# Vertical take-off survey drone

**Who needs it and why**
- Survey crews map farmland, quarries and building sites where there is no runway.
- They need an electric fixed-wing drone that takes off and lands vertically, then cruises on its wing.

**Volume**
- 40 aircraft a year.

**Flight**
- One hour in the air and at least 50 km on one charge, including take-off and landing.
- Mean power in cruise: 155 W. Battery: 22.2 V, to suit the crews' chargers.
- Takes off from and lands on a clear 5 m square.
- Full thrust in hover at least 1.3 times the weight, even with the battery nearly empty.
- Withstands pull-ups and gusts of 4 g.

**Payload**
- Rated payload 0.5 kg, looking straight down through a window.
- The standard camera weighs 340 g. Its body is 100 x 70 x 40 mm. The lens, 54 mm across and 21 mm long, stands in the middle of the largest face. A 1/4-20 UNC tripod thread is in one 100 x 40 mm face.
- The window stays at least 25 mm above level ground.

**Size and mass**
- Take-off mass: 4.5 kg wanted, and always under 5 kg, the limit of the crews' permits.
- Span at most 2.6 m.
- Comes apart with hand tools for a car; no unit longer than 1.2 m.

**Use in the field**
- Battery changed and memory card reached without tools.
- All power can be switched off from outside.
- Works in light rain and dust, from -10 to 40 °C.

## Design

**What the brief comes down to**

1. **Energy.** An hour at 155 W takes 155 Wh. Two minutes of hover at an estimated 40 A add 40 x 22.2 / 30 = 30 Wh. A 6S2P lithium-ion pack of 10 Ah holds 222 Wh against these 185. It weighs 900 g, the heaviest single item.

2. **Loads.** I size at 5.26 kg, which the pieces reach with full payload (see the check). The weight is 52 N, so 4 g means 206 N on the wing.

**Hovering and cruising with the same motors**

3. **All four rotors tilt.** The alternative is four fixed lifting rotors and a pusher. Four upright motors, 40 x 30 mm each, put 48 cm² into the flow. At 17 m/s (177 Pa) and a drag coefficient of 1 that is 0.85 N. The whole drag is near 155 W x 50% / 17 m/s = 4.6 N, so the hour would need nearly a fifth more energy: about 213 of 222 Wh. Tilting avoids this, but each complete head weighs 115 g, which hurts the mass target.

4. **Front rotors swing up, rear ones down.** Each disc then has its boom on one side only. The pivots are 680 mm apart lengthwise and 636 mm across. The 14-inch discs leave 280 mm between them for the fuselage and tail tube. The balance point lies 384 mm behind the front pivots, so the rear pair carries 56% of the weight. The rear booms climb behind the wing, and a 17 mm spacer sets each rear propeller back. It passes about 21 mm below its boom; without the spacer about 7 mm would remain, and lift bends the blades upward.

5. **The servo sits on the pivot.** A horn and rod would need room beside a neck only 27.4 mm wide, and would add play. The thrust line crosses the pivot, so thrust asks no torque of the servo. Motor, propeller and spacer ask about 0.07 N m by their weight, against 0.7 N m rated and 1.8 N m peak. Forces from oblique flow remain to be measured. Tilting a propeller of 2.1e-4 kg m² at 9,000 rpm and 300°/s gives a mean gyroscopic couple of 1.0 N m, which with two blades pulses to twice that. Two sealed bearings 25.5 mm apart take the peak with 78 N each. Cheeks and cradle are 6061 aluminium, because bearing seats and servo must stay aligned. The front heads travel 4° past upright, for yaw.

**A wing that packs and stays straight in heat**

6. **Joints at 475 mm from the middle.** The centre panel is 950 mm long. Each outer wing plugs into the main spar with a 15.9 x 14 mm carbon joiner, and has a pin for incidence and one lock screw. At 4 g, if the tubes take all the bending, the stress is:
   - main spar, 18 x 16: 47 N m / 215 mm³ = 220 MPa;
   - joiner: 15 N m / 157 mm³ = 96 MPa;
   - outer spar, 10 x 8, just past the joiner: 9.5 N m / 58 mm³ = 164 MPa.

   Carbon tube with lengthwise fibres bears about 600 MPa in compression, 2.7 times the highest of these. The glued nylon seats need a proof load.

7. **Each spar is glued at one place only.** Nylon moves about 1.3 mm more than carbon over half the centre panel in 25 K. From 20 to -10 °C that is 1.6 mm, and the spar ends have 2.5 mm of room. Glued along its length, the shell would pull against the tube.

8. **Hinge play.** An aileron's rod, horn and servo arm have four clearances of 0.05 mm in series. On a 15 mm horn that is 0.76°, before the servo's own play. Plain printed holes are looser, so brass bushes line them.

**A tail behind the rear propellers**

9. **V-tail on a central tube.** The booms end in rotors and can't carry a tail. A 25 x 24 mm carbon tube passes between the discs. Two panels at 42° do the work of three, with two servos. A slit clamp holds the tube: at 600 N and a friction of 0.23 it resists 2π x 0.23 x 600 x 0.0125 = 11 N m, against an estimated 4.4 N m in a side gust. That gust needs 244 N; sintered nylon creeps, so whether as much remains after months in the heat has to be tested.

**Fuselage, feet and payload**

10. **Battery in the nose.** The long tail moves the balance aft, so the pack goes far forward, between end stops. The whole nose lifts off after one thumb screw.

11. **Camera near the balance point.** It sits on a tray with silicone dampers, above a glass window. A hatch of 106 x 72 mm in the port flank passes its 70 x 61 mm profile and gives access to the card.

12. **Three feet.** The chin and two legs hold the window's bezel 34 mm above the ground. A 12 x 3 mm carbon strip stiffens each leg.

**Power and signals**

13. Each speed controller is limited to 30 A, so four motors and two regulators take 125 A at most. The pack gives 150 A; the plug carries 120 A lastingly and 150 A for half a minute. A latching button behind the wing works a solid-state main switch. If its lead breaks, the power stays on: safer in the air, but the button then no longer switches off. So a second button, on its own lead, must be able to cut the main switch too, and both must be tried before the day's first flight. All power passes this one switch, and all servos hang on one regulator: what a failure of either does in flight has to be worked out before release.

14. Power and signals rise through two plugs in the saddle, run through the wing and drop into the booms. Each motor's three leads cross the pivot in a free loop and enter the boom through a silicone bush.

**Making 40 a year**

- **Shells, ribs, booms and control surfaces:** sintered PA12, painted. Laminate would be lighter, but needs over twenty moulds for 40 aircraft; only the wing's shells must change to it, to save mass (see the check). Sintering builds ribs, seats and bosses into skins of about 0.8 to 1.1 mm. It asks for ways out for the powder, and for seams where a shell exceeds the 380 mm chamber.
- **Tilt heads:** laser-cut cheeks with reamed bearing seats; cradles, hubs, rings, posts and sleeves turned, with the cradles' forks milled.
- **Trays and cooling plates:** laser-cut 5052 sheet, the trays bent.
- **Propeller caps, spacers and lens ring:** turned 6061. **Gaskets and pads:** laser-cut foam. **Circuit boards:** FR4, reflowed.
- **Bezel:** turned acetal. **Deck:** laser-cut laminate. **Pushrods:** bent stainless wire.
- **Bought:** carbon tubes and strips, motors, propellers, servos, bearings, battery, radios, plugs and screws.

**Assembly and service**

1. Set inserts and plugs in the fuselage; bond on legs, chin and tail cone.
2. Fit window, battery tray, deck with boards, and camera tray.
3. Build the tilt heads; bond booms and heads, threading leads before they close.
4. Slide the centre wing onto its spars, inject the glue, screw on the booms, then screw the wing to the saddle and fit the top cover.
5. Build outer wings and tail, plug them in and lock them.
6. Fit the camera through the hatch. A long driver reaches its screw through the open nose, with the battery out.
7. Strap in the battery, close the nose, check the balance, and fit the propellers last.

**Check against the brief**

- **Mass: missed.** The pieces add up to 4.84 kg with the 340 g camera, and leads to about 5.10 kg. With 0.5 kg of payload it is 5.26 kg, before paint. It can't fly under the 5 kg permit until weight comes out of shells and heads. More than 0.26 kg must go, and the paint's weight on top: the wing's shells have to become laminate, of glass because carbon would screen the satellite receiver beneath, at the price of their moulds. Whether that saves enough must be worked out first. The wanted 4.5 kg is 0.76 kg away: would just under 5 kg do for the crews?
- **One hour, 155 W: to be tested.** 185 of 222 Wh, if the draw holds. That is 83% of the charge, which a pack at -10 °C may not give: its cold capacity has to be measured, and the pack warmed before take-off if it falls short.
- **50 km: to be tested.** 17 m/s for an hour gives 61 km.
- **22.2 V: met,** with six cells of 3.7 V in series.
- **5 m square: to be tested.**
- **Thrust 1.3 times the weight: to be tested.** Estimated 1.67 with a full battery and 1.43 at the end, with full payload.
- **4 g: to be tested.** The tubes have reserve; the glued seats need proof.
- **Payload 0.5 kg: to be tested in flight.** The standard camera and its thread fit.
- **Window 25 mm above ground: met at rest,** at about 31 mm with an estimated 2.5 mm of sag. Hard landings are to be tested.
- **Span: met,** 2.35 m of the 2.6 m allowed.
- **Packed length: met,** under 1.2 m. Four screws, turned with hex keys, free the tail and the outer wings, which are 820 mm long with their joiners. The centre unit is 992 mm across its propellers, and 1,036 mm long if they are left tilted. The tail unit is 932 mm long but 634 mm wide, so it needs a wide case.
- **Battery without tools: met. Card: to be tested.** Nose screw, straps, battery plug and hatch open by hand, but the reach to the card depends on where the camera has its card slot.
- **Power off from outside: missed** with a broken button lead, until the second button is in; met otherwise.
- **Rain, dust and temperature: to be tested.** Wing roots, hatch and tilt bearings are sealed and shells drain; the motors are open.

Two more weak spots. The balance point lies only about 16 to 20 mm ahead of the neutral point in cruise. This margin shrinks with speed as the tail bends, so top speed must be found in steps. Both airspeed sensors share one pitot tube, so a blockage blinds both. The second sensor needs a tube of its own, apart from the first and clear of the propellers' slipstream; how the controllers tell which one is blocked has to be worked out and tested.

The model below still has the sintered wing, one button and one pitot tube. I won't release it for flight until all three have changed.

design.py (build123d, millimetres) builds the pieces and their assembly, and ends with product, the parts list, where each made piece names the folder of its shop programs. Its other words: bodies: what moves as one, the first standing still; joins: how the copies of a body hold; joints: a tree, each at 0 in the pose drawn; loops: pins that close a linkage; cables: drawn only; order: each copy with the way it comes from, and how far; show: about six seconds of the product at work; yearly: how many are made in a year; spec: the ratings, loads, sizes and flows of such a product; drives: what moves each axis; tools: tool points with their payload; balances: it walks, flies, swims or balances. Part 1 of 5:

FILE: design.py
"""Songbird: an electric fixed-wing survey drone that takes off and lands on four tilting rotors."""

import math
from bisect import bisect
from functools import cache
from itertools import accumulate

from build123d import *

# x runs to the port wing tip, y aft, z up. The aircraft stands on its chin and two legs.
# It balances at y = 156: 44 behind the rotors' middle, and 20 ahead of the neutral point that the long V-tail gives.
# The tail is set so that it cruises with its flaps near centre. Wing roots, hatch and heads are sealed against rain, the servos lie under hoods, and every shell drains.

GLUE = 0.3  # play across a bonded or sliding seat in a sintered piece
GAP = 0.3  # between shells that come apart
FAR = 600  # a cut that goes right through
M2_CLEAR, M3_CLEAR, M4_CLEAR, M5_CLEAR = 2.4, 3.4, 4.5, 5.5
PILOT_22, PILOT_29 = 1.7, 2.3  # for tapping screws 2.2 and 2.9
INSERT_LENGTH = {3: 6, 4: 8, 5: 8}
SINK = 2.24  # ISO 10642: head diameter over thread diameter

# ---- Wing. Rows: x, leading edge y and z, trailing edge y and z, thickness, camber in per cent
SKIN, BAND_SKIN, TRAILING_EDGE = 0.8, 0.84, 0.9  # measured upright, so it is more where the skin slopes to the band
RIB, END_RIB, WEB, RIB_FLANGE = 0.9, 1.2, 1.6, 3.2
ROOT_X, BOOM_FLAT_X, STUB_X, JOINT_X, BAND_X = 56, 299, 338, 475, 561
TIP_SEAM_X = 830  # the outer panel is longer than the printer
HALF_SPAN = 1175
INNER_ROWS = [
    (ROOT_X, 6, 230, 260, 222, 31, 3.5),
    (130, -4, 236, 233, 219, 31, 3.2),
    (215, -18, 240, 205, 216, 30, 3),
    (BOOM_FLAT_X, -36, 239, 186, 216, 28, 3.5),
]
BAND_ROWS = [  # the band at the wing joint lies 4 lower than the wing beside it
    (STUB_X, *INNER_ROWS[-1][1:]),
    (462, 0, 238, 195, 214, 26, 3.8),
    (472, 5, 234, 198, 210, 26, 4.2),
    (553, 27, 231, 215, 210, 25, 4.2),
    (BAND_X, 27, 235, 215, 214, 24, 3.5),
]
OUTER_ROWS = [
    BAND_ROWS[-1],
    (690, 62, 232, 236, 214, 21, 3.3),
    (800, 92, 229, 254, 214, 19, 3.2),
    (915, 124, 226, 271, 215, 17, 3),
    (985, 146, 224, 273, 216, 15, 3),
    (1050, 170, 223, 269, 217, 12, 3),
    (1095, 189, 222, 272, 218, 10, 2.5),
    (1120, 202, 222, 277, 218, 9, 2),
    (1141, 217, 221, 283, 219, 7, 2),
    (1160, 242, 221, 290, 219, 5, 1),
    (1169, 263, 220, 293, 220, 3, 0),
    (HALF_SPAN, 286, 220, 295, 220, 1.5, 0),
]
TIP_STATIONS = [830, 865, 900, 935, 965, 995, 1025, 1050, 1072, 1092, 1110, 1125, 1138, 1148, 1156, 1163, 1168, 1172, HALF_SPAN]
TIP_HOLLOW_TO, TIP_RAKE_X, RAKE_SKIN = 1148, 1125, 1.1  # the skin is thicker where the tip rakes back
INNER_RIBS, STUB_RIBS, OUTER_RIBS, TIP_RIBS = (100, 170, 240), (400, 452), (515, 590, 655, 765), (895, 955)
GUTTER = 0.88  # the ribs end at this fraction of the chord, so that water runs to the drains
INNER_DRAINS, STUB_DRAINS, OUTER_DRAINS, TIP_DRAINS = [(260, 185)], [(469, 190)], [(530, 203), (745, 193)], [(888, 213.5)]  # x, y
# Nylon grows by 1.3 more than carbon over half the centre wing in 25 K. So each tube is bonded in one sleeve at its root, and slides in every other rib.
# Glue is injected at one port of a sleeve until it shows at the other
SPAR_SLEEVE, SLEEVE_WALL, COLLAR, END_FLOAT = 35, 1.2, 8, 2.5
GLUE_PORT_D, GLUE_PORT_BOSS, GLUE_PORTS = 2, 4.5, (10, 21)
# Carbon tubes: outside and inside diameter, y and z of the axis
MAIN_SPAR_D, MAIN_SPAR_BORE, MAIN_SPAR_Y, MAIN_SPAR_Z = 18, 16, 75, 235
REAR_SPAR_D, REAR_SPAR_BORE, REAR_SPAR_Y, REAR_SPAR_Z = 8, 7, 132, 226.5
MAIN_SPAR_HALF, REAR_SPAR_HALF = JOINT_X - END_FLOAT, 458
JOINER_D, JOINER_BORE, JOINER_REACH, LEAD_IN = 15.9, 14, 120, 0.6
WING_PIN_D, WING_PIN_REACH, WING_PIN_OUT, WING_PIN_SLOT = 5.9, 45, 13, (7.3, 6.1)  # the pin sets the incidence, and floats along the chord
OUTER_SPAR_D, OUTER_SPAR_BORE = 10, 8
OUTER_SPAR_ROOT, OUTER_SPAR_TIP = Vector(481, 98, 233), Vector(960, 166, 226)
TIP_PEG_AT, PEG_D, PEG_LENGTH = Vector(TIP_SEAM_X, 190, 225), 4, 5
LOCK_X, LOCK_Y, LOCK_TOP, LOCK_TAB, LOCK_HOLE = 463, 32, 238, (20, 11, 8), 6  # tongue of the outer panel, locked by the head of its screw
WING_PLUG_Y, WING_PLUG_Z = 53, 235
WING_SCREWS = [(38, 26), (31, 206)]  # M5, each side
SADDLE_Z, WING_SCREW_GRIP = 219, 17
SADDLE_PLUG_X, PLUG_Y = 18, 46
SADDLE_PEG, SADDLE_PEG_D, SADDLE_PEG_LENGTH = (36, 54), 7, 16  # they centre the wing before its plugs meet
SEAL_THICK, SEAL_GAP, SEAL_WIDTH, SEAL_LEDGE = 1, 0.7, 3, 1.1  # foam tape round each wing root, squeezed by 30%
ROOT_BLEND, BOOM_BLEND = (5, 8), (3.5, 6)  # under the wing: width and height
CABLE_SLOT, CABLE_SLOT_Z = (27, 10), 242  # in the webs at saddle and boom
WEB_HOLES = [(0.05, 6), (0.63, 12), (0.89, 4.5)]  # for the powder: fraction of the chord, diameter

# ---- Ailerons and tail flaps: ends of the hinge line, and the nose radius there
AILERON_FROM, AILERON_TO, AILERON_NOSE = Vector(680, 191, 222.5), Vector(1040, 240, 220.5), (5.1, 3.0)
FLAP_FROM, FLAP_TO, FLAP_NOSE = Vector(56, 1337, 0), Vector(380, 1391, 0), (3.5, 2.1)
FLAP_TRAVEL, FLAP_GAP = 20, 0.6
HINGE_ROD_D, HINGE_HOLE, HINGE_BOSS = 1.5, 1.8, 7
BUSH_D, BUSH_BORE, BUSH_SEAT, HINGE_BUSH_LENGTH = 2, 1.55, 2.2, 5  # bonded with the rod in them; hinge, horn and arm leave under 0.8 degrees of play
WING_BUSH_AT = -FLAP_GAP - HINGE_BUSH_LENGTH  # beside the horn, the free end of an aileron's rod slides in a bush in the wing
KNUCKLE_D, KNUCKLE_WIDTH, HORN_FOOT = 3.8, 3, 15
POWDER_WAY = (4, 12)  # behind the hinge line; it runs straight through both ends and the horn's rib
AILERON_ROD_ENDS, FLAP_ROD_ENDS = (-8, 484), (-13, 335)  # along the hinge line; each rod is bonded only at the end where it goes in
HORN_RADIUS, HORN_X, HORN_THICK, PUSHROD_LENGTH = 15, -4, 2, 42
PUSHROD_D, PUSHROD_BEND, PUSHROD_LEG, PUSHROD_X = 1.5, 2.5, 8.5, -7.5
SERVO_STATION, SERVO_DEPTH = 26, 5.6  # along the hinge line; its axis under the skin
MINI_SERVO, MINI_SERVO_NOSE = (17, 23.5, 8), 6  # case; from the spline to its front end
COVER_SIZE, COVER_CENTRE, COVER_THICK = (30, 42), (4, 5.75), 1
COVER_SCREWS = [(7, -10.5), (7, 22)]
HOOD_SIDES, HOOD_HEIGHT, HOOD_CORNER, HOOD_END, ARM_WINDOW = (-9, 2), 13, 2.5, 18, 16  # inside the hood over a servo's arm, which opens aft only

# ---- V-tail. Rows as for the wing, along the panel
TAIL_Z, TAIL_DIHEDRAL, TAIL_ROOT_X = 161, 42, 48
TAIL_INCIDENCE, TAIL_PIVOT_Y = 3.5, 1305  # each panel is turned nose up about its span, which gives 4.7 degrees in pitch
TAIL_ROWS = [  # the root flares into the pod
    (3, 1196, 0, 1364, 0, 24, -2),
    (16, 1207, 0, 1372, 0, 17, -0.8),
    (30, 1214, 0, 1377, 0, 13.8, 0),
    (TAIL_ROOT_X, 1218, 0, 1381, 0, 13, 0),
    (96, 1227, 0, 1386, 0, 12.5, 0),
    (187, 1252, 0, 1395, 0, 11.5, 0),
    (278, 1280, 0, 1405, 0, 10, 0),
    (343, 1312, 0, 1413, 0, 8.5, 0),
    (385, 1340, 0, 1420, 0, 7, 0),
    (409, 1367, 0, 1423, 0, 5, 0),
    (422, 1397, 0, 1425, 0, 2.8, 0),
    (426, 1416, 0, 1426, 0, 1.5, 0),
]
TAIL_STATIONS = [TAIL_ROOT_X, 90, 135, 180, 225, 265, 300, 330, 355, 375, 392, 404, 413, 419, 423, 426]
TAIL_HOLLOW_TO, TAIL_RIBS, TAIL_DRAINS = 404, (125, 230), [(51, 1329)]
TAIL_JOINER_D, TAIL_JOINER_BORE, TAIL_JOINER_FROM, TAIL_JOINER_LENGTH = 6, 4, Vector(18, 1251, 0), 222  # bonded in the hub and the root rib, and free in the other ribs
POD_ROWS = [(1186, 13.6), (1205, 14.6), (1250, 14.6), (1310, 13), (1348, 9.5), (1365, 5.5), (1371, 1.5)]  # y, radius
POD_WALL, POD_HOLLOW_TO, POD_DRAIN_Y, POD_TIE_Z = 1, 1364, 1240, TAIL_Z + 4
TUBE_D, TUBE_BORE, TUBE_FROM, TUBE_TO = 25, 24, 510, 1232
TAIL_LOCK_Y, TAIL_LOCK_SEAT, BUNG_LENGTH, BUNG_WALL = 530, 183, 82, 1
# The socket's mouth is slit, and an M4 screw closes it on the tube: 600 N hold 11 N m, against 4.4 in a side gust
CLAMP_Y, CLAMP_LEAN, CLAMP_HEIGHT, CLAMP_BOSS_D, CLAMP_ENDS = 568, 30, 16.5, 10, (-9.5, 7)
CLAMP_SLIT, CLAMP_SLIT_FROM, CLAMP_WASHER = 2, 538, (9, 4.3, 0.8)
CUSHION = 1  # foam tape in which the tail's signal socket floats, so that its pins carry no load
TAIL_KEY_D, TAIL_KEY_LENGTH, TAIL_KEY_Z = 5, 16, TAIL_Z + 7.5  # it clocks the tail 12 before the plug's pins meet
TUBE_NOTCH = (4, 6)  # clocks the tail hub on the tube

# ---- Fuselage. Rows: y, half width, bottom, top, fullness above and below, height of the widest line
HULL_ROWS = [
    (-152, 2, 49, 55, 2, 2, 52),
    (-146, 11, 43, 76, 2, 2, 54),
    (-132, 22, 36, 114, 2.1, 2, 58),
    (-110, 35, 25, 157, 2.2, 2, 68),
    (-80, 48, 9, 196, 2.3, 2, 82),
    (-46, 58, 0, 223, 2.4, 2.1, 95),
    (-15, 63, 14, 239, 2.5, 2.6, 105),
    (25, 66, 38, 252, 2.5, 3.4, 112),
    (100, 70, 41, 261, 2.6, 4.2, 118),
    (200, 72, 41, 259, 2.6, 4.2, 125),
    (270, 66, 51, 249, 2.6, 3.8, 132),
    (350, 53, 73, 233, 2.4, 3.2, 142),
    (450, 36, 103, 209, 2.2, 2.6, 151),
    (540, 22, 131, 187, 2, 2.2, 158),
    (590, 14, 147, 175, 2, 2, TAIL_Z),
]
HULL_WALL, FAIRING_WALL, FRAME, FRAME_RING, BEAM = 0.9, 0.8, 1.2, 7, (3, 9)
NOSE_SEAM, CONE_SEAM, CONE_END = -15, 285, 590
NOSE_STATIONS = [-152, -150.5, -148, -144, -139, -132, -123, -112, -99, -85, -71, -58, -46, -35, -25, NOSE_SEAM]
NOSE_LIP, NOSE_LIP_INSET, NOSE_SCREW_Y = 5, 4.5, -26  # the lip is a gutter under the seam
NOSE_LUG_TOP, NOSE_SCREW_GRIP, LUG_SIZE, LUG_RAMP = 222, 14, 9, 2
CHIN_SEAM, SEAM_FLANGE = 58, (3, 1.2)  # the nose lifts off the chin, which stays as the front foot
BRIDGE_Y, BRIDGE, HOOK_WIDTH, HOOK_THICK = -118, (7, 2), 10, 2.5  # the nose hooks under this bar of the chin
CHIN_Y, CHIN_SOLE, CHIN_KEEL, CHIN_PAD = -46, (3, 7.5), (-72, 30), (20, 6)  # sole: from z, to z; keel: from y, to z
BELLY_DOUBLER = (-2, 15)  # the skin is thicker where it rises behind the chin: from y, to y
DRAIN_D, BELLY_DRAIN_YS, CONE_DRAIN_YS = 2.5, (-12, 95, 198.5), (288.5, 403)  # at the low points
HATCH_Y, HATCH_Z, HATCH_OPENING, HATCH_CORNER, HATCH_RIM = 143, 117, (106, 72), 10, 4  # in the port flank
HATCH_SEAT_X, HATCH_GASKET, HATCH_GAP, HATCH_SCREW_Y, HATCH_SCREW_X = 65, 1.5, 1, 50, 73  # the foam is squeezed by a third
FRONT_FRAME_Y, REAR_FRAME_Y, WEB_Z, SHELF_Z = 63, 206, 205, 195
COVER_SCREW_YS, COVER_SCREW_GRIP, COVER_SLOT = (-9, 279), 6, 1.4  # the rear screw sits in a slot
CONE_PEGS, CONE_PEG_PLAY = [(-57, 140), (57, 140), (0, 200)], (1.2, 1.2, 0.4)  # the top one locates
BUTTON_Y, BUTTON_Z, BUTTON_LEAN, BUTTON_D = 308, 241, -11.5, 12
# Legs. Rows as for the wing, along the leg from its root
LEG_ROOT, LEG_DROOP, LEG_TANG = (70, 48.7), 31, (-26, -10)
LEG_WEB_Y, LEG_WEB_TOP = 245, 82  # ties the two sockets together
LEG_CORE, LEG_CORE_Y, LEG_CORE_SWEEP, LEG_CORE_ENDS = (12, 3), 226, 20, (-52, 85)  # carbon strip, from the rear frame to the foot
LEG_BLEND = [(-24, 3.5), (-15, 1.7), (-7, 1.1)]  # station, and how far the fuselage's cuff stands off the leg
LEG_ROWS = [
    (LEG_TANG[1], 205, 0, 259, 0, 7, 0),
    (0, 207, 0, 260, 0, 6.9, 0),
    (31, 217, 0, 263, 0, 6.6, 0),
    (61, 230, 0, 269, 0, 6.2, 0),
    (85, 246, 0.3, 277, 0.3, 5.6, 0),
    (99, 263, 5, 284, 5, 4, 0),
    (106.5, 278, 8.7, 288, 8.7, 2.5, 0),
]

# ---- Camera window and payload
CAMERA_Y, BELLY_RING_Z, BELLY_RING_D = 147, 34, 100
BELLY_BLEND = (56, 102, 20)  # where the ring runs out in the belly: half width, half length, height
BEZEL_D, BEZEL_HEIGHT, BEZEL_STEP, BEZEL_CHAMFER = 92, 6, 3, 1
WINDOW_DAM = 4  # keeps water off the inside of the glass
BEZEL_SCREW_CIRCLE, BEZEL_SCREW_DEPTH, BEZEL_FLANGE = 85.6, 4.9, 2.1
BEZEL_SCREWS = [(place.position.X, place.position.Y) for place in PolarLocations(BEZEL_SCREW_CIRCLE / 2, 3, 90)]
LENS_RING_D, LENS_RING_BORE, LENS_RING_FLANGE_D, LENS_RING_HEIGHT, LENS_RING_CHAMFER = 75, 63, 79, 4.6, 0.4
BEZEL_BORE, BEZEL_SEAT_D = LENS_RING_D + 0.3, LENS_RING_FLANGE_D + 0.4
GLASS_D, GLASS_THICK, GLASS_SEAT_D, GASKET_THICK = 68, 1.5, 69, 2  # the foam is squeezed by 30%
CAMERA_SIZE, LENS_D, LENS_LENGTH = (100, 70, 40), 54, 21
CAMERA_TRAY_SIZE, CAMERA_TRAY_Z, CAMERA_TRAY_THICK = (96, 98), 65, 1.5
CAMERA_POSTS = [(x, y) for x in (-40, 40) for y in (-43, 43)]
CAMERA_TRAY_NOTCHES = [(-48, 0, 26, 62), (48, 0, 26, 62), (0, -49, 58, 26)]  # x, y, width, length
UPRIGHT_WIDTH, UPRIGHT_HEIGHT, CAMERA_SCREW_Z, CAMERA_SCREW_D, CAMERA_SCREW_CLEAR = 44, 34, 23, 6.35, 6.8  # 1/4-20 UNC tripod thread
DAMPER_D, DAMPER_HEIGHT, STUD_LENGTH = 8, 8, 5

# ---- Battery, deck and avionics
BATTERY_SIZE, BATTERY_CORNER, BATTERY_FRONT = (65, 87, 75), 4, -98  # twelve 21700 cells, upright
TRAY_Z, TRAY_THICK, TRAY_WIDTH, TRAY_FLANGE = 53, 1, BATTERY_SIZE[0] + 4, 10
TRAY_FRONT, TRAY_REAR = BATTERY_FRONT + 0.5, BATTERY_FRONT + BATTERY_SIZE[1] - 0.5  # where the bends of its end stops begin
TRAY_STOP_WIDTH, TRAY_STOPS, TRAY_RELIEF = 30, (6.5, 20), 2  # the stops' heights, in front and behind
TRAY_SCREW_X, TRAY_SCREW_YS, TRAY_EAR = 22, (-103.5, -1), 10
TRAY_SCREWS = [(side * TRAY_SCREW_X, y) for y in TRAY_SCREW_YS for side in (-1, 1)]
PITOT_Z, PITOT_D, PITOT_TIP, PITOT_SEAT, PITOT_BARB = 52, 4, -154, -141, 6  # total pressure, at the point of the nose
PITOT_FLANGE, THUMB_HEAD, CAMERA_SCREW_HEAD = (6, 1.5), (8, 5), (11.1, 3.35)  # diameter and height
STATIC_D, STATIC_X, STATIC_Y, STATIC_Z, STATIC_LENGTH = 2.5, 45.5, -68, 49, 10  # static pressure, flush in both flanks
STRAP_YS, STRAP_WIDTH, STRAP_THICK = (-84, -28), 16, 1
BUCKLE_X, BUCKLE_SIZE, STRAP_TAIL = 24, (8, 20, 2.5), 50  # the free end folds back over the top, and so far down the side
AIRSPEED_AT = [(-12, -63), (12, -63)]
BATTERY_Y, PAD_SIZE, SIDE_PAD_WIDTH = BATTERY_FRONT + BATTERY_SIZE[1] / 2, (BATTERY_SIZE[0], BATTERY_SIZE[1] - 2, 1), 8
MAIN_PLUG_X, MAIN_PLUG_Y, MAIN_PLUG_Z, MAIN_PLUG_SIZE, CONTACT_D, CONTACT_PIN_D = 44, -23, 100, (10, 21, 20), 6.4, 5  # EC5
HOUSING_PRESS, CONTACT_PRESS = 0.05, 0.015
DECK_Z, DECK_THICK, DECK_FRONT, DECK_REAR, DECK_WIDTH = 145, 1.5, -61, 98, 96
DECK_SCREWS = [(x, y) for x in (-24, 24) for y in (-10, 67)]
BOARD_THICK, BOARD_PITCH, BOARD_CORNER = 1.6, 30.5, 3  # the 30.5 mm M3 square of drone boards
CONTROLLER_SIZE, CONTROLLER_Y, CONTROLLER_STACK = (56, 50), -39, 10
CONTROLLER_PORTS = {  # plugs at the board's edge: x, y
    "power": (-6, 25), "link": (7, 25),
    "port wing": (28, 13), "satellite": (28, 0), "radio": (28, -12),
    "starboard wing": (-28, 13), "auxiliary": (-28, 0), "airspeed": (-28, -12),
}
POWER_BOARD_SIZE, POWER_BOARD_Y, POWER_BOARD_LIFT = (88, 60), 28, 6
TERMINALS = {"battery": ((38, -13), (38, 14)), "port": ((7, -7), (7, 7)), "starboard": ((-7, -7), (-7, 7))}  # M4: plus and minus
TERMINAL_D, TERMINAL_HEIGHT, TERMINAL_SHANK, TERMINAL_HOLE = 9, 2.5, (5.2, 3.5), 5.3
RING_LUG_D, RING_LUG_THICK, RING_LUG_REACH, RING_LUG_BARREL = 8.6, 0.8, 9.5, (6, 13)
DRIVER_HOLE = 8  # in the saddle, above the terminals
GUARD_SPAN, GUARD_FOOT, GUARD_HEIGHT, GUARD_WALL, GUARD_PLAY = (12.4, 19.5), 2, 10, 1.2, 0.5  # its forks hold the barrels of the wings' lugs
POWER_PADS, WIRE_HOLE = {"servo regulator": ((-25, -3), (-25, 3)), "avionics regulator": ((-31, -3), (-31, 3))}, 2.15  # plus and minus
POWER_PORTS = {"controller 1": (-44, -16), "controller 2": (-44, 16), "5 V": (-44, 0), "button": (44, 0.5)}
RADIO_Y = 79
RECEIVER_X, SERVO_REGULATOR_X, AVIONICS_REGULATOR_X, TELEMETRY_X = 38, 9, -11, -38
SATELLITE_Y = 240
POWER_PLUG_SIZE, POWER_SOCKET_SIZE, SIGNAL_PLUG_SIZE, PIN_LENGTH, POWER_PIN_LENGTH = (10, 26, 8), (10, 26, 10), (12, 7, 8), 4, 6

# ---- Booms. Rows: y, half width, bottom, top, corner radius
BOOM_X, BOOM_WALL, BOOM_SEAM = 318, 1.1, 186.3  # the boom is longer than the printer
FRONT_PIVOT_Y, FRONT_PIVOT_Z, REAR_PIVOT_Y, REAR_PIVOT_Z = -228, 203, 452, 306
NECK_LENGTH, NECK_HALF, NECK_HEIGHT, NECK_CORNER = 46, 13.7, 34, 5.5
# All four heads are alike, and travel OVER_TILT further than from cruise to hover. In front that lies past upright, for yaw;
# the rear necks rise by that angle, so that their stops come at upright and keep the blades off the boom
TILT, OVER_TILT = 90, 4
REAR_NECK_Y, REAR_NECK_Z = REAR_PIVOT_Y - NECK_LENGTH * math.cos(math.radians(OVER_TILT)), REAR_PIVOT_Z - NECK_LENGTH * math.sin(math.radians(OVER_TILT))
BOOM_ROWS = [
    (FRONT_PIVOT_Y + NECK_LENGTH, NECK_HALF, FRONT_PIVOT_Z - NECK_HEIGHT / 2, FRONT_PIVOT_Z + NECK_HEIGHT / 2, NECK_CORNER),
    (-150, 15, 183, 223, 12),
    (-105, 15.5, 181, 226, 14),
    (-62, 16, 178, 229, 14),
    (-30, 16.5, 176, 239, 13),
    (10, 17, 174, 245, 12),
    (100, 17, 174, 240, 14),
    (150, 17, 180, 241, 14.5),
    (186, 16.5, 190, 248, 14.5),
    (215, 16, 206, 261, 14.5),
    (250, 15.5, 236, 282, 14),
    (285, 15, 260, 299, 14),
    (320, 15, 274, 310, 14),
    (365, 14.5, 282, 317, 12),
    (REAR_NECK_Y, NECK_HALF, REAR_NECK_Z - NECK_HEIGHT / 2, REAR_NECK_Z + NECK_HEIGHT / 2, NECK_CORNER),
]
SPIGOT_LENGTH, NECK_SPIGOT = 10, (24.8, 31.4, 6)
SEAM_SPIGOT, SEAM_SPIGOT_Z, SEAM_LENGTH, SEAM_WALL, SEAM_PLATE = (26, 19, 8), 203.5, 20, 2, 4  # carries the rear rotor's 8 N m
BOOM_SCREWS, BOOM_SCREW_GRIP, BOOM_PLUG_Z = [(5, 223), (152, 216)], 12, 222  # M4: y and height of the pad
BOOM_PAD_D, BOOM_PAD_SEATS = 9.6, (10, 10.8)  # the front pad locates
PLATE_Y, PLATE_Z, PLATE_LEAN, PLATE_SIZE, PLATE_SCREW_Y = -113, 221.5, 4, (20, 106, 1), 48.5
ESC_SIZE, ESC_Y = (16, 40, 7), 22
KEEL_WIDTH, KEEL_THICK, KEEL_ENDS, BOOM_DRAIN = 6, 1, (-150, 380), (6.5, 55)  # a carbon strip lies flush in the underside, across the seam

# ---- Tilt heads. In a head, x is the pivot, z points to the motor, and the motor swings toward y
HEAD_RADIUS, HEAD_WALL = 24, 1.2
CHEEK_RADIUS, CHEEK_THICK, CHEEK_TAIL, CHEEK_TAIL_WIDTH, CHEEK_LEDGE = 19, 2, 41, 22.4, 1.2
CHEEK_IN = NECK_HALF - CHEEK_THICK
STOP_SLOT = 3.5  # for the tips of M3 screws: the hard stops come 1.6 degrees past each end of the travel
CHEEK_PLAY, SHIM = 0.2, 0.3  # the posts alone space the cheeks; shims of 0.1 to 0.6 are chosen to leave the bearings 0.1 of end play
NECK_BLEND = [(-38, 20, 32, 7), (-28, 22, 34.8, 8), (-18, 24, 38.5, 10), (-8, 25, 43.5, 11)]  # z, width, height, corner
BEARING_BORE, BEARING_D, BEARING_WIDTH, BEARING_FLANGE_D, BEARING_FLANGE = 8, 12, 3.5, 13.6, 0.8  # MF128-2RS, in a reamed seat with retaining compound
BEARING_OUT = NECK_HALF + BEARING_FLANGE
TILT_SERVO, TILT_SERVO_NOSE, LUG_FROM, LUG_TO = (40, 20, 21), 10, 4, 6.5
LUG_HOLES = [(x, y) for x in (14.5, -33.5) for y in (-5, 5)]  # the 48 x 10 pattern of standard servos, with their brass eyelets
LUG_EDGE = 2.8
SERVO_BOSS, SERVO_BOSS_PLAY = 2, 0.02  # the turned boss round its spline has the bearing's diameter
RING_D, RING_FLANGE_D, RING_LENGTH, RING_FLANGE, RING_CHAMFER = 14.4, 23.5, 2.9, 1, 0.3  # the centring ring
POST_D, POST_CHAMFER, POST_LENGTH, SLEEVE_LENGTH = 5, 0.3, CHEEK_IN + LUG_FROM, CHEEK_IN - LUG_TO
SPLINE_D, SPLINE_ROOT, SPLINE_TEETH, SPLINE_DEPTH = 5.9, 5.4, 25, 4  # 25T servo spline
CRADLE_RADIUS, CRADLE_FACE_D, CRADLE_FACE, CRADLE_FLOOR, FORK_HALF = 22.5, 41, 29, 25.5, 15
EAR_BORE, EAR_CHAMFER, HUB_SEAT, HUB_SEAT_D, HUB_D, HUB_THICK, HUB_SCREW_RADIUS = 10, 0.3, 18.3, 27, 26, 2, 9
HUB_TIP, HUB_BORE, HUB_BORE_DEPTH, HUB_CHAMFER, HUB_PLAY, SPLINE_LEAD_IN = 11.2, 5.3, 5.5, 0.4, 0.02, 6.3
# The motor's leads leave the rim of its base, cross the pivot in a free loop beside the port ear, and enter the boom through a bush
LEAD_D, LOOP_X, ENTRY_X, ENTRY_Z, ENTRY_SLANT, LEAD_BUSH = 3, 29, 19, -57, 30, (9, 14)
LEAD_CIRCLE = 4.2  # the bush has a close hole for each lead
LEAD_HOLES = [Vector(-LEAD_CIRCLE / 2, 0).rotate(Axis.Z, -120 * phase) for phase in (-1, 0, 1)]
CRADLE_WAY_D, CRADLE_WAYS = 9, [(0, 0), (0, -13), (0, 13)]  # for the motor's shaft end and its cooling air
MOTOR_D, MOTOR_BASE, MOTOR_LENGTH, MOTOR_CROWN, MOTOR_SHAFT = 40, 5, 30, 3.5, 4
MOTOR_HOLES = [(span / 2 * math.cos(math.radians(a)), span / 2 * math.sin(math.radians(a))) for span, a in ((19, 45), (25, 135), (19, 225), (25, 315))]  # M3, 19 x 25 cross
PROP_RADIUS, PROP_PITCH, PROP_HUB_D, PROP_HUB, PROP_SCREW_X = 178, 203, 21, 6, 6  # 14 x 8 inch; two M3, 12 apart
BLADE_ROWS = [(8, 11, 4.6), (22, 17, 4.2), (40, 25, 3.8), (62, 29, 3.4), (90, 27, 2.8), (120, 22, 2.2), (150, 16, 1.7), (170, 12, 1.3), (PROP_RADIUS, 7, 1)]  # radius, chord, thickness
CAP_THICK, CAP_CHAMFER = 2.5, 0.4
SPACER_D, SPACER_LENGTH, SPACER_PILOT = 18, 17, 5  # sets the rear propellers back, so that they pass 20 under their booms in hover
SPACER_BORE, SPACER_BORE_DEPTH, SPACER_HOLE_D, SPACER_HOLE_X = 4.05, 13, 5, 5.5  # the two holes save weight
PROP_ANGLES = (99, 84, 90, 144)


# ---------------------------------------------------------------- forms
BASE = (Align.CENTER, Align.CENTER, Align.MIN)
HANG = (Align.CENTER, Align.CENTER, Align.MAX)


def slab(x0, x1, y0, y1, z0, z1):
    return Solid.make_box(x1 - x0, y1 - y0, z1 - z0, Plane((x0, y0, z0)))


def rod(start, end, d):
    way = Vector(end) - Vector(start)
    return Solid.make_cylinder(d / 2, way.length, Plane(start, z_dir=way))


def across_y(y, z=0):
    """The sketch plane across the aircraft at y; its normal points forward."""
    return Plane((0, y, z), x_dir=(1, 0, 0), z_dir=(0, -1, 0))


def steps(first, last, count):
    return [first + (last - first) * k / (count - 1) for k in range(count)]


def row_at(rows, at, straight=False):
    """The row at any station, on curves that pass through the given rows and never overshoot them."""
    rates = [[(v - u) / (b[0] - a[0]) for u, v in zip(a, b)] for a, b in zip(rows, rows[1:])]
    slopes = [rates[0], *([2 * p * q / (p + q) if p * q > 0 else 0 for p, q in zip(a, b)] for a, b in zip(rates, rates[1:])), rates[-1]]
    k = min(max(bisect([row[0] for row in rows], at) - 1, 0), len(rows) - 2)
    span = rows[k + 1][0] - rows[k][0]
    t = (at - rows[k][0]) / span
    if straight:
        return tuple(a + t * (b - a) for a, b in zip(rows[k], rows[k + 1]))
    return tuple((1 + 2 * t) * (1 - t) ** 2 * a + t * t * (3 - 2 * t) * b + span * t * (1 - t) * ((1 - t) * p - t * q)
                 for a, b, p, q in zip(rows[k], rows[k + 1], slopes[k], slopes[k + 1]))


def curve(points, ways=None):
    return Edge.make_spline(points, ways, parameters=list(range(len(points))), scale=False)


def foil_point(row, s, side, wall=0):
    """On a NACA four-digit aerofoil at the fraction s of its chord: side 1 is the top, -1 the underside; wall goes inward."""
    x, y0, z0, y1, z1, thick, camber = row

    def height(s):
        half = 5 * (0.2969 * math.sqrt(s) - 0.126 * s - 0.3516 * s**2 + 0.2843 * s**3 - 0.1036 * s**4)
        rise = camber / 100 * (y1 - y0) * (1 - ((s - 0.4) / (0.4 if s < 0.4 else 0.6)) ** 2)
        return z0 + s * (z1 - z0) + rise + side * (thick * half + TRAILING_EDGE / 2 * s)

    slope = (height(s + 1e-4) - height(s)) / (1e-4 * (y1 - y0))
    return Vector(x, y0 + s * (y1 - y0), height(s) - side * wall * math.hypot(1, slope))


def foil(row, wall=0):
    """The outline of an aerofoil, or with a wall that of the room inside it."""
    if not wall:
        top, under = ([foil_point(row, r * r, side) for r in steps(0, 1, 9)] for side in (1, -1))
        nose, ends = Vector(0, 0, 5 * 0.2969 * row[5] / 8), [(line[-1] - foil_point(row, (1 - 0.001 / 8) ** 2, side)) * 1000 for line, side in ((top, 1), (under, -1))]
        return Wire([curve(top, [nose, ends[0]]), Edge.make_line(top[-1], under[-1]), curve(under[::-1], [-ends[1], nose])])

    def end_of_room(shut, clear):
        for _ in range(24):
            s = (shut + clear) / 2
            shut, clear = (shut, s) if foil_point(row, s, 1, wall).Z - foil_point(row, s, -1, wall).Z > 0.8 else (s, clear)
        return clear

    first, last = end_of_room(2 * wall / (row[3] - row[1]), 0.3), end_of_room(1, 0.3)
    top, under = ([foil_point(row, r * r, side, wall) for r in steps(math.sqrt(first), math.sqrt(last), 10)] for side in (1, -1))
    return Wire([curve(top), Edge.make_line(top[-1], under[-1]), curve(under[::-1]), Edge.make_line(under[0], top[0])])


def swollen(row, by):
    x, y0, z0, y1, z1, thick, camber = row
    return x, y0 - 2 * by, z0, y1 + 8 * by, z1, thick + 2 * by, camber


def wing_row(x):
    if x < STUB_X:
        return (x, *row_at(INNER_ROWS, min(max(x, ROOT_X), BOOM_FLAT_X))[1:])
    return row_at(BAND_ROWS, x, straight=True) if x < BAND_X else row_at(OUTER_ROWS, x)


def tail_row(x):
    return row_at(TAIL_ROWS, x)


def leg_row(x):
    return (x, *row_at(LEG_ROWS, max(x, LEG_TANG[1]))[1:])


def panel(rows, stations, wall=0, ruled=False):
    return Solid.make_loft([foil(rows(x), wall) for x in stations], ruled)


def gutter_y(x):
    """Where the wing's ribs end: short of the trailing edge, or of the aileron's cove."""
    row = wing_row(x)
    if AILERON_FROM.X < x < AILERON_TO.X:
        return along(AILERON_FROM, AILERON_TO, x).Y - AILERON_NOSE[0] - FLAP_GAP - SKIN - DRAIN_D
    return row[1] + GUTTER * (row[3] - row[1])


def rib(rows, x, thick, posts=(), flange=RIB_FLANGE):
    """A ring rib, with posts (y, width) where tubes and plugs pass."""
    row = rows(x)
    with BuildPart() as part:
        add(slab(x - thick / 2, x + thick / 2, row[1] - 5, gutter_y(x) if rows is wing_row else row[3] + 5, row[2] - 40, row[2] + 40))
        add(rib_holes(rows, x, thick, posts, flange), mode=Mode.SUBTRACT)
    return part.part


def rib_holes(rows, x, thick, posts=(), flange=RIB_FLANGE):
    with BuildPart() as part:
        extrude(Face(foil(rows(x), flange)), amount=thick, dir=(1, 0, 0), both=True)
        if posts:
            add([slab(x - 5, x + 5, y - width / 2, y + width / 2, -FAR, FAR) for y, width in posts], mode=Mode.SUBTRACT)
    return part.part


def web(x):
    """A full rib, which carries the saddle's or the boom's screws to the spars."""
    row = wing_row(x)
    with BuildPart() as part:
        with BuildSketch(Plane.YZ.offset(x)):
            with Locations(((row[1] + row[3]) / 2, row[2])):
                Rectangle(row[3] - row[1] + 10, 80)
            with Locations((PLUG_Y, CABLE_SLOT_Z)):
                SlotOverall(*CABLE_SLOT, mode=Mode.SUBTRACT)
            for s, d in WEB_HOLES:
                middle = (foil_point(row, s, 1) + foil_point(row, s, -1)) / 2
                with Locations((middle.Y, middle.Z)):
                    Circle(d / 2, mode=Mode.SUBTRACT)
        extrude(amount=WEB / 2, both=True)
    return part.part


def along(start, end, x):
    """The point of the line from start to end at the station x."""
    return start + (end - start) * ((x - start.X) / (end.X - start.X))


def hull_half(y):
    """Points on the port half of the fuselage's section, evenly spaced from top to bottom."""
    _, half, z0, z1, above, below, mid = row_at(HULL_ROWS, y)
    fine = []
    for turn in steps(math.pi / 2, -math.pi / 2, 241):
        high, power = (z1 - mid, above) if turn > 0 else (mid - z0, below)
        reach = (abs(math.cos(turn)) ** power + abs(math.sin(turn)) ** power) ** (-1 / power)
        fine.append(Vector(half * reach * math.cos(turn), y, mid + high * reach * math.sin(turn)))
    # Tight corners count as extra length, so that they get more points
    bends = [0, *((b - a).get_angle(c - b) for a, b, c in zip(fine, fine[1:], fine[2:]))]
    run = [0, *accumulate((b - a).length + bend * half / 100 for a, b, bend in zip(fine, fine[1:], bends))]
    spots = [(bisect(run, s) - 1, s) for s in steps(0, run[-1], 21)[1:-1]]
    return [fine[0], *(fine[i] + (fine[i + 1] - fine[i]) * ((s - run[i]) / (run[i + 1] - run[i])) for i, s in spots), fine[-1]]


def hull_section(y, wall=0, square=True):
    """The fuselage's outline at y, set in by wall: square to the skin, or else within the section."""
    points = hull_half(y)
    if wall:
        beside = [Vector(-points[1].X, y, points[1].Z), *points, Vector(-points[-2].X, y, points[-2].Z)]
        inward = [Vector(b.Z - a.Z, 0, a.X - b.X).normalized() for a, b in zip(beside, beside[2:])]
        slopes = [(behind - p).dot(n) / 0.2 if square else 0 for p, behind, n in zip(points, hull_half(y + 0.2), inward)]
        points = [p + n * wall * math.hypot(1, slope) for p, n, slope in zip(points, inward, slopes)]
    ways = [Vector((points[1] - points[0]).length, 0, 0), Vector(-(points[-1] - points[-2]).length, 0, 0)]
    return Wire([curve(points, ways), curve([Vector(-p.X, y, p.Z) for p in points[::-1]], ways[::-1])])


def hull_x(y, z):
    """The fuselage's half width at this place."""
    _, half, z0, z1, above, below, mid = row_at(HULL_ROWS, y)
    high, power = (z1 - mid, above) if z > mid else (mid - z0, below)
    return half * (1 - (abs(z - mid) / high) ** power) ** (1 / power)


def hull(stations, wall=0):
    return Solid.make_loft([hull_section(y, wall) for y in stations])


def frame_windows(y, webs=(), ring=FRAME_RING):
    """What is open in the frame at y: all inside its ring, but for level webs (from z, to z)."""
    with BuildPart() as part:
        extrude(Face(hull_section(y, ring, square=False)), amount=FRAME * 1.5, dir=(0, 1, 0), both=True)
        if webs:
            add([slab(-FAR, FAR, y - 5, y + 5, low, high) for low, high in webs], mode=Mode.SUBTRACT)
    return part.part


def frame(y, webs=(), ring=FRAME_RING):
    with BuildPart() as part:
        add(slab(-100, 100, y - FRAME / 2, y + FRAME / 2, 0, 300))
        add(frame_windows(y, webs, ring), mode=Mode.SUBTRACT)
    return part.part


def boom(stations, wall=0):
    sections = []
    for y in stations:
        (_, half, z0, z1, corner), behind = row_at(BOOM_ROWS, y), row_at(BOOM_ROWS, y + 1)
        z0, z1 = z0 + wall * math.hypot(1, behind[2] - z0), z1 - wall * math.hypot(1, behind[3] - z1)
        with BuildSketch(across_y(y, (z0 + z1) / 2)) as section:
            RectangleRounded(2 * (half - wall), z1 - z0, corner - wall)
        sections.append(section.sketch.face().outer_wire())
    return Solid.make_loft(sections)


def cover_plane():
    """The top cover parts from the fuselage along the wing's root chord."""
    _, y0, z0, y1, z1, *_ = INNER_ROWS[0]
    return Plane((0, y0, z0), x_dir=(1, 0, 0), z_dir=(0, z0 - z1, y1 - y0))


def on_cover_plane(y):
    return cover_plane().location * Pos(0, y - INNER_ROWS[0][1], 0)


def wing_seat(x, half_width):
    """The room that the wing takes at the station x, with its gap, about x = 0."""
    with BuildPart() as part:
        extrude(Face(foil(swollen((0, *wing_row(x)[1:]), GAP))), amount=half_width, dir=(1, 0, 0), both=True)
    return part.part


def root_seat(gap):
    """The wing's root section with an even gap all round, right across the fuselage."""
    outline = foil((0, *INNER_ROWS[0][1:]))
    with BuildPart() as part:
        extrude(Face(outline.offset_2d(gap) if gap else outline), amount=100 - gap, dir=(1, 0, 0), both=True)
    return part.part


def wing_blend(x, flank, size, first, last):
    """The hollow blend between the wing's underside at the station x and a flank, which gives its half width at y and z. It fades toward both ends."""
    row, sections = wing_row(x), []
    for t in steps(0, 1, 9):
        under = foil_point(row, first + t * (last - first), -1)
        y, z, fade = under.Y, under.Z, 0.4 + 0.6 * math.sin(math.pi * t) ** 0.5
        width, height = size[0] * fade, size[1] * fade
        foot, rim, corner = Vector(flank(y, z - height - 1) - 0.4, y, z - height - 1), Vector(flank(y, z) + width, y, z - 1.7), Vector(flank(y, z) - 0.4, y, z)
        corners = [rim, rim + Vector(0, 0, 3), corner + Vector(-1.5, 0, 1.5), foot - Vector(1.5, 0, 0), foot]
        hollow = Edge.make_three_point_arc(foot, (foot + rim) * 0.44 + corner * 0.12, rim)
        sections.append(Wire([hollow, *(Edge.make_line(a, b) for a, b in zip(corners, corners[1:]))]))
    return Solid.make_loft(sections)


def peg(start, way, d, length):
    """A locating peg with a tapered tip."""
    with BuildPart() as part:
        with BuildSketch(Plane.XZ):
            Polygon((0, 0), (d / 2, 0), (d / 2, length - 0.6 * d), (d / 4, length), (0, length), align=None)
        revolve(axis=Axis.Z)
    return Plane(start, z_dir=way).location * part.part


def drain(x, y, z):
    return rod((x, y, z - 8), (x, y, z + 8), DRAIN_D)


def skin_drains(rows, places):
    """Holes through the underside of a wing or tail panel."""
    middles = [foil_point(rows(x), (y - rows(x)[1]) / (rows(x)[3] - rows(x)[1]), 0) for x, y in places]
    return [rod(middle, middle - Vector(0, 0, 15), DRAIN_D) for middle in middles]


def hinge_plane(start, end):
    """x runs along a hinge line and y aft."""
    way = (end - start).normalized()
    return Plane(start, x_dir=way, z_dir=way.cross(Vector(0, 1, 0)))


def flap_shape(start, end, nose, grow=0.0, lip=0.0):
    """A control surface's round nose and all that lies behind it. grow widens it; lip starts its square part so many radii ahead of the hinge."""
    plane, length, sections = hinge_plane(start, end), (end - start).length, []
    for station, radius in ((-grow, nose[0]), (length + grow, nose[1])):
        round_ = radius + grow
        ahead = -lip * radius - grow
        if lip:
            ahead = -lip * round_ - max(grow - FLAP_GAP, 0) / 2
        high = math.sqrt(round_**2 - min(ahead, 0) ** 2)
        at = lambda aft, up: plane.from_local_coords((station, aft, up))
        corners = [at(ahead, high), at(ahead, 25), at(90, 25), at(90, -25), at(ahead, -25), at(ahead, -high)]
        sections.append(Wire([*(Edge.make_line(a, b) for a, b in zip(corners, corners[1:])), Edge.make_three_point_arc(corners[-1], at(-round_, 0), corners[0])]))
    return Solid.make_loft(sections, True)


def hinge_rod(start, end, ends, d):
    way = (end - start).normalized()
    return rod(start + way * ends[0], start + way * ends[1], d)


def servo_plane(rows, start, end):
    """Origin on the servo's spline, x along the hinge line, y to the hinge."""
    hinge = hinge_plane(start, end)
    spline = hinge.from_local_coords((SERVO_STATION, -PUSHROD_LENGTH, 0))
    row = rows(spline.X)
    rise = foil_point(row, (spline.Y - row[1]) / (row[3] - row[1]), 1).Z - SERVO_DEPTH - spline.Z
    return Plane(hinge.location * Pos(SERVO_STATION, 0, 0) * Rot(-math.degrees(math.asin(rise / PUSHROD_LENGTH)), 0, 0) * Pos(0, -PUSHROD_LENGTH, 0))

def servo_bay(plane):
    """The frame that holds a wing servo, and what is cut out of it."""
    (width, length, height), (cover_w, cover_l), (cx, cy) = MINI_SERVO, COVER_SIZE, COVER_CENTRE
    front, rear, top = -MINI_SERVO_NOSE, length - MINI_SERVO_NOSE, height / 2
    with BuildPart() as body:
        add(slab(-1, width + 1, front - 1, rear + 1, -top - 1, top))
        with Locations((cx, cy, top - 1)):
            Box(cover_w + 2.4, cover_l + 2.4, 6, align=BASE)
        with Locations(*((x, y, top) for x, y in COVER_SCREWS)):
            Box(6, 8, 8, align=HANG)
    with BuildPart() as cut:
        add(slab(-0.1, width + 0.1, front - 0.1, rear + 0.1, -top, top))
        add(slab(HORN_X - 1.5, 0, -5, 5, -top + 0.5, top))  # room for the arm
        add(slab(-3, 0, rear - 8, rear - 2, -2.5, 2.5))  # the lead's way
        with BuildSketch(Plane.XY.offset(top)):
            with Locations((cx, cy)):
                RectangleRounded(cover_w + 0.4, cover_l + 0.4, 2.2)
        extrude(amount=8)
        with Locations(*((x, y, top) for x, y in COVER_SCREWS)):
            Cylinder(PILOT_22 / 2, 6.5, align=HANG)
    return plane.location * body.part, plane.location * cut.part


def insert_hole(size):
    """For a heat-set insert at z = 0, with room for the screw's tip."""
    return rod((0, 0, 0), (0, 0, -INSERT_LENGTH[size] - 1.5), size + 1)


def plug_pocket(size, play=GLUE):
    """A bonded plug's pocket below z = 0, with a shoulder, and a way for its leads."""
    width, length, depth = size
    with BuildPart() as part:
        Box(width + play, length + play, depth, align=HANG)
        Box(width - 2, length - 2, depth + 4, align=HANG)
    return part.part


def spline_points(play=0):
    return [Vector((SPLINE_ROOT if k % 2 else SPLINE_D) / 2 + play, 0).rotate(Axis.Z, 180 * k / SPLINE_TEETH) for k in range(2 * SPLINE_TEETH)]


def cheek_outline(grow=0):
    with BuildSketch() as outline:
        Circle(CHEEK_RADIUS + grow)
        with Locations((-CHEEK_TAIL / 2, 0)):
            RectangleRounded(CHEEK_TAIL + 2 * grow, CHEEK_TAIL_WIDTH + 2 * grow, 3 + grow)
    return outline.sketch


def board_holes(y=0):
    return [(a * BOARD_PITCH / 2, y + b * BOARD_PITCH / 2) for a in (-1, 1) for b in (-1, 1)]


AILERON_SERVO = servo_plane(wing_row, AILERON_FROM, AILERON_TO)
FLAP_SERVO = servo_plane(tail_row, FLAP_FROM, FLAP_TO)
TAIL_JOINER_TO = TAIL_JOINER_FROM + (FLAP_TO - FLAP_FROM).normalized() * TAIL_JOINER_LENGTH
TAIL_PANELS = [Pos(0, TAIL_PIVOT_Y, TAIL_Z) * Rot(0, -side * TAIL_DIHEDRAL, 0) * Rot(-TAIL_INCIDENCE, 0, 0) * Pos(0, -TAIL_PIVOT_Y, 0) for side in (1, -1)]
TAIL_CLAMP = Pos(0, CLAMP_Y, TAIL_Z) * Rot(0, CLAMP_LEAN, 0)  # z runs through the slit
CLAMP_INSERT, CLAMP_SEAT = (TAIL_CLAMP * Pos(x, 0, CLAMP_HEIGHT) * Rot(0, math.copysign(90, x), 0) for x in CLAMP_ENDS)
LEGS = [Pos(side * LEG_ROOT[0], 0, LEG_ROOT[1]) * Rot(0, side * LEG_DROOP, 0) for side in (1, -1)]
WING_PLUG = Plane((JOINT_X, WING_PLUG_Y, WING_PLUG_Z), x_dir=(0, 1, 0), z_dir=(-1, 0, 0)).location
TAIL_PLUG = across_y(TUBE_FROM, TAIL_Z - 2).location
TAIL_TUBE = Pos(0, TUBE_FROM, TAIL_Z) * Rot(-90, 0, 0)
MAIN_PLUG = Pos(MAIN_PLUG_X, 0, 0) * across_y(MAIN_PLUG_Y, MAIN_PLUG_Z).location
COOLING_PLATE = Pos(0, PLATE_Y, PLATE_Z) * Rot(PLATE_LEAN, 0, 0)
BUTTON = Pos(0, BUTTON_Y, BUTTON_Z) * Rot(BUTTON_LEAN, 0, 0)
NOSE_LUG = Pos(0, NOSE_SCREW_Y, NOSE_LUG_TOP)
HATCH = Plane((HATCH_SEAT_X, HATCH_Y, HATCH_Z), x_dir=(0, 1, 0), z_dir=(1, 0, 0))
HATCH_SCREWS = [HATCH.location * Pos(side * HATCH_SCREW_Y, 0) for side in (-1, 1)]
LEG_WAY = Vector(1, 0, 0).rotate(Axis.Z, LEG_CORE_SWEEP)
LEG_CORE_PLACE = Plane(Vector(0, LEG_CORE_Y, 0) + LEG_WAY * LEG_CORE_ENDS[0], x_dir=LEG_WAY.rotate(Axis.Z, 90), z_dir=LEG_WAY).location
FRONT_HEAD = Plane((0, FRONT_PIVOT_Y, FRONT_PIVOT_Z), x_dir=(1, 0, 0), z_dir=(0, -1, 0)).location
REAR_HEAD = Plane((0, REAR_PIVOT_Y, REAR_PIVOT_Z), x_dir=(1, 0, 0), z_dir=(0, 1, 0)).location
REAR_NECK = REAR_HEAD * Rot(OVER_TILT, 0, 0)
LEAD_ENTRY = Pos(ENTRY_X, 0, ENTRY_Z) * Rot(0, 180 + ENTRY_SLANT, 0)  # in a head; z points into the boom
BEZEL_TOP = BELLY_RING_Z + BEZEL_HEIGHT
OVER = Rot(180, 0, 0)
CENTRE_POSTS = [(MAIN_SPAR_Y, MAIN_SPAR_D + 6), (REAR_SPAR_Y, REAR_SPAR_D + 6)]


# ---------------------------------------------------------------- fuselage
def camera_fairing(wall=0):
    with BuildPart() as part:
        with BuildSketch(Plane((0, CAMERA_Y, BELLY_RING_Z))):
            Circle(BELLY_RING_D / 2 - wall)
        with BuildSketch(Plane((0, CAMERA_Y, BELLY_RING_Z + BELLY_BLEND[2]))):
            Ellipse(BELLY_BLEND[0] - wall, BELLY_BLEND[1] - wall)
        loft()
    return part.part


def leg_tang(grow, first, last):
    """The leg's root section, drawn along its core from the station first to the station last."""
    x, y0, z0, y1, z1, thick, camber = LEG_ROWS[0]
    with BuildPart() as part:
        root = Face(foil((x, y0 - 1.5 * grow, z0, y1 + 3 * grow, z1, thick + 2 * grow, camber)))
        extrude(Pos(LEG_WAY * ((first - x) / LEG_WAY.X)) * root, amount=(last - first) / LEG_WAY.X, dir=LEG_WAY)
    return part.part


def leg_core(grow=0):
    (width, thick), (first, last) = LEG_CORE, LEG_CORE_ENDS
    return LEG_CORE_PLACE * slab(-width / 2 - grow, width / 2 + grow, -thick / 2 - grow, thick / 2 + grow, -grow, last - first + grow)


def leg_cuff():
    """The blend of a leg into the fuselage."""
    return Solid.make_loft([Pos(LEG_WAY * ((x - LEG_TANG[1]) / LEG_WAY.X)) * foil(LEG_ROWS[0]).offset_2d(by) for x, by in LEG_BLEND])


def both_legs(*shapes):
    return [handed_shape for shape in shapes for handed_shape in (LEGS[0] * shape, mirror_x(LEGS[0] * shape))]


def hatch_outline(grow, lobes=False):
    """The payload hatch's opening, grown all round, with or without the lobes for its two screws."""
    with BuildSketch() as outline:
        RectangleRounded(*(size + 2 * grow for size in HATCH_OPENING), HATCH_CORNER + grow)
        if lobes:
            with GridLocations(2 * HATCH_SCREW_Y + LUG_SIZE, 0, 2, 1):
                SlotCenterToCenter(LUG_SIZE, LUG_SIZE, mode=Mode.SUBTRACT)
    return outline.sketch


def hatch_prism(grow, first, last, lobes=False):
    with BuildPart() as part:
        with BuildSketch(HATCH.offset(first)):
            add(hatch_outline(grow, lobes))
        extrude(amount=last - first)
    return part.part


@cache
def cabin(wall=0):
    """The fuselage between nose and tail cone, or with a wall the room between its end frames."""
    return hull(steps(NOSE_SEAM + FRAME * bool(wall), CONE_SEAM - FRAME * bool(wall), 16), wall)


@cache
def seal_ledge():
    """The rim of the wing's trough, on which its seal bears."""
    with BuildPart() as part:
        add(root_seat(SEAL_GAP + SEAL_LEDGE))
        add(cabin(SEAL_WIDTH), mode=Mode.SUBTRACT)
    return part.part
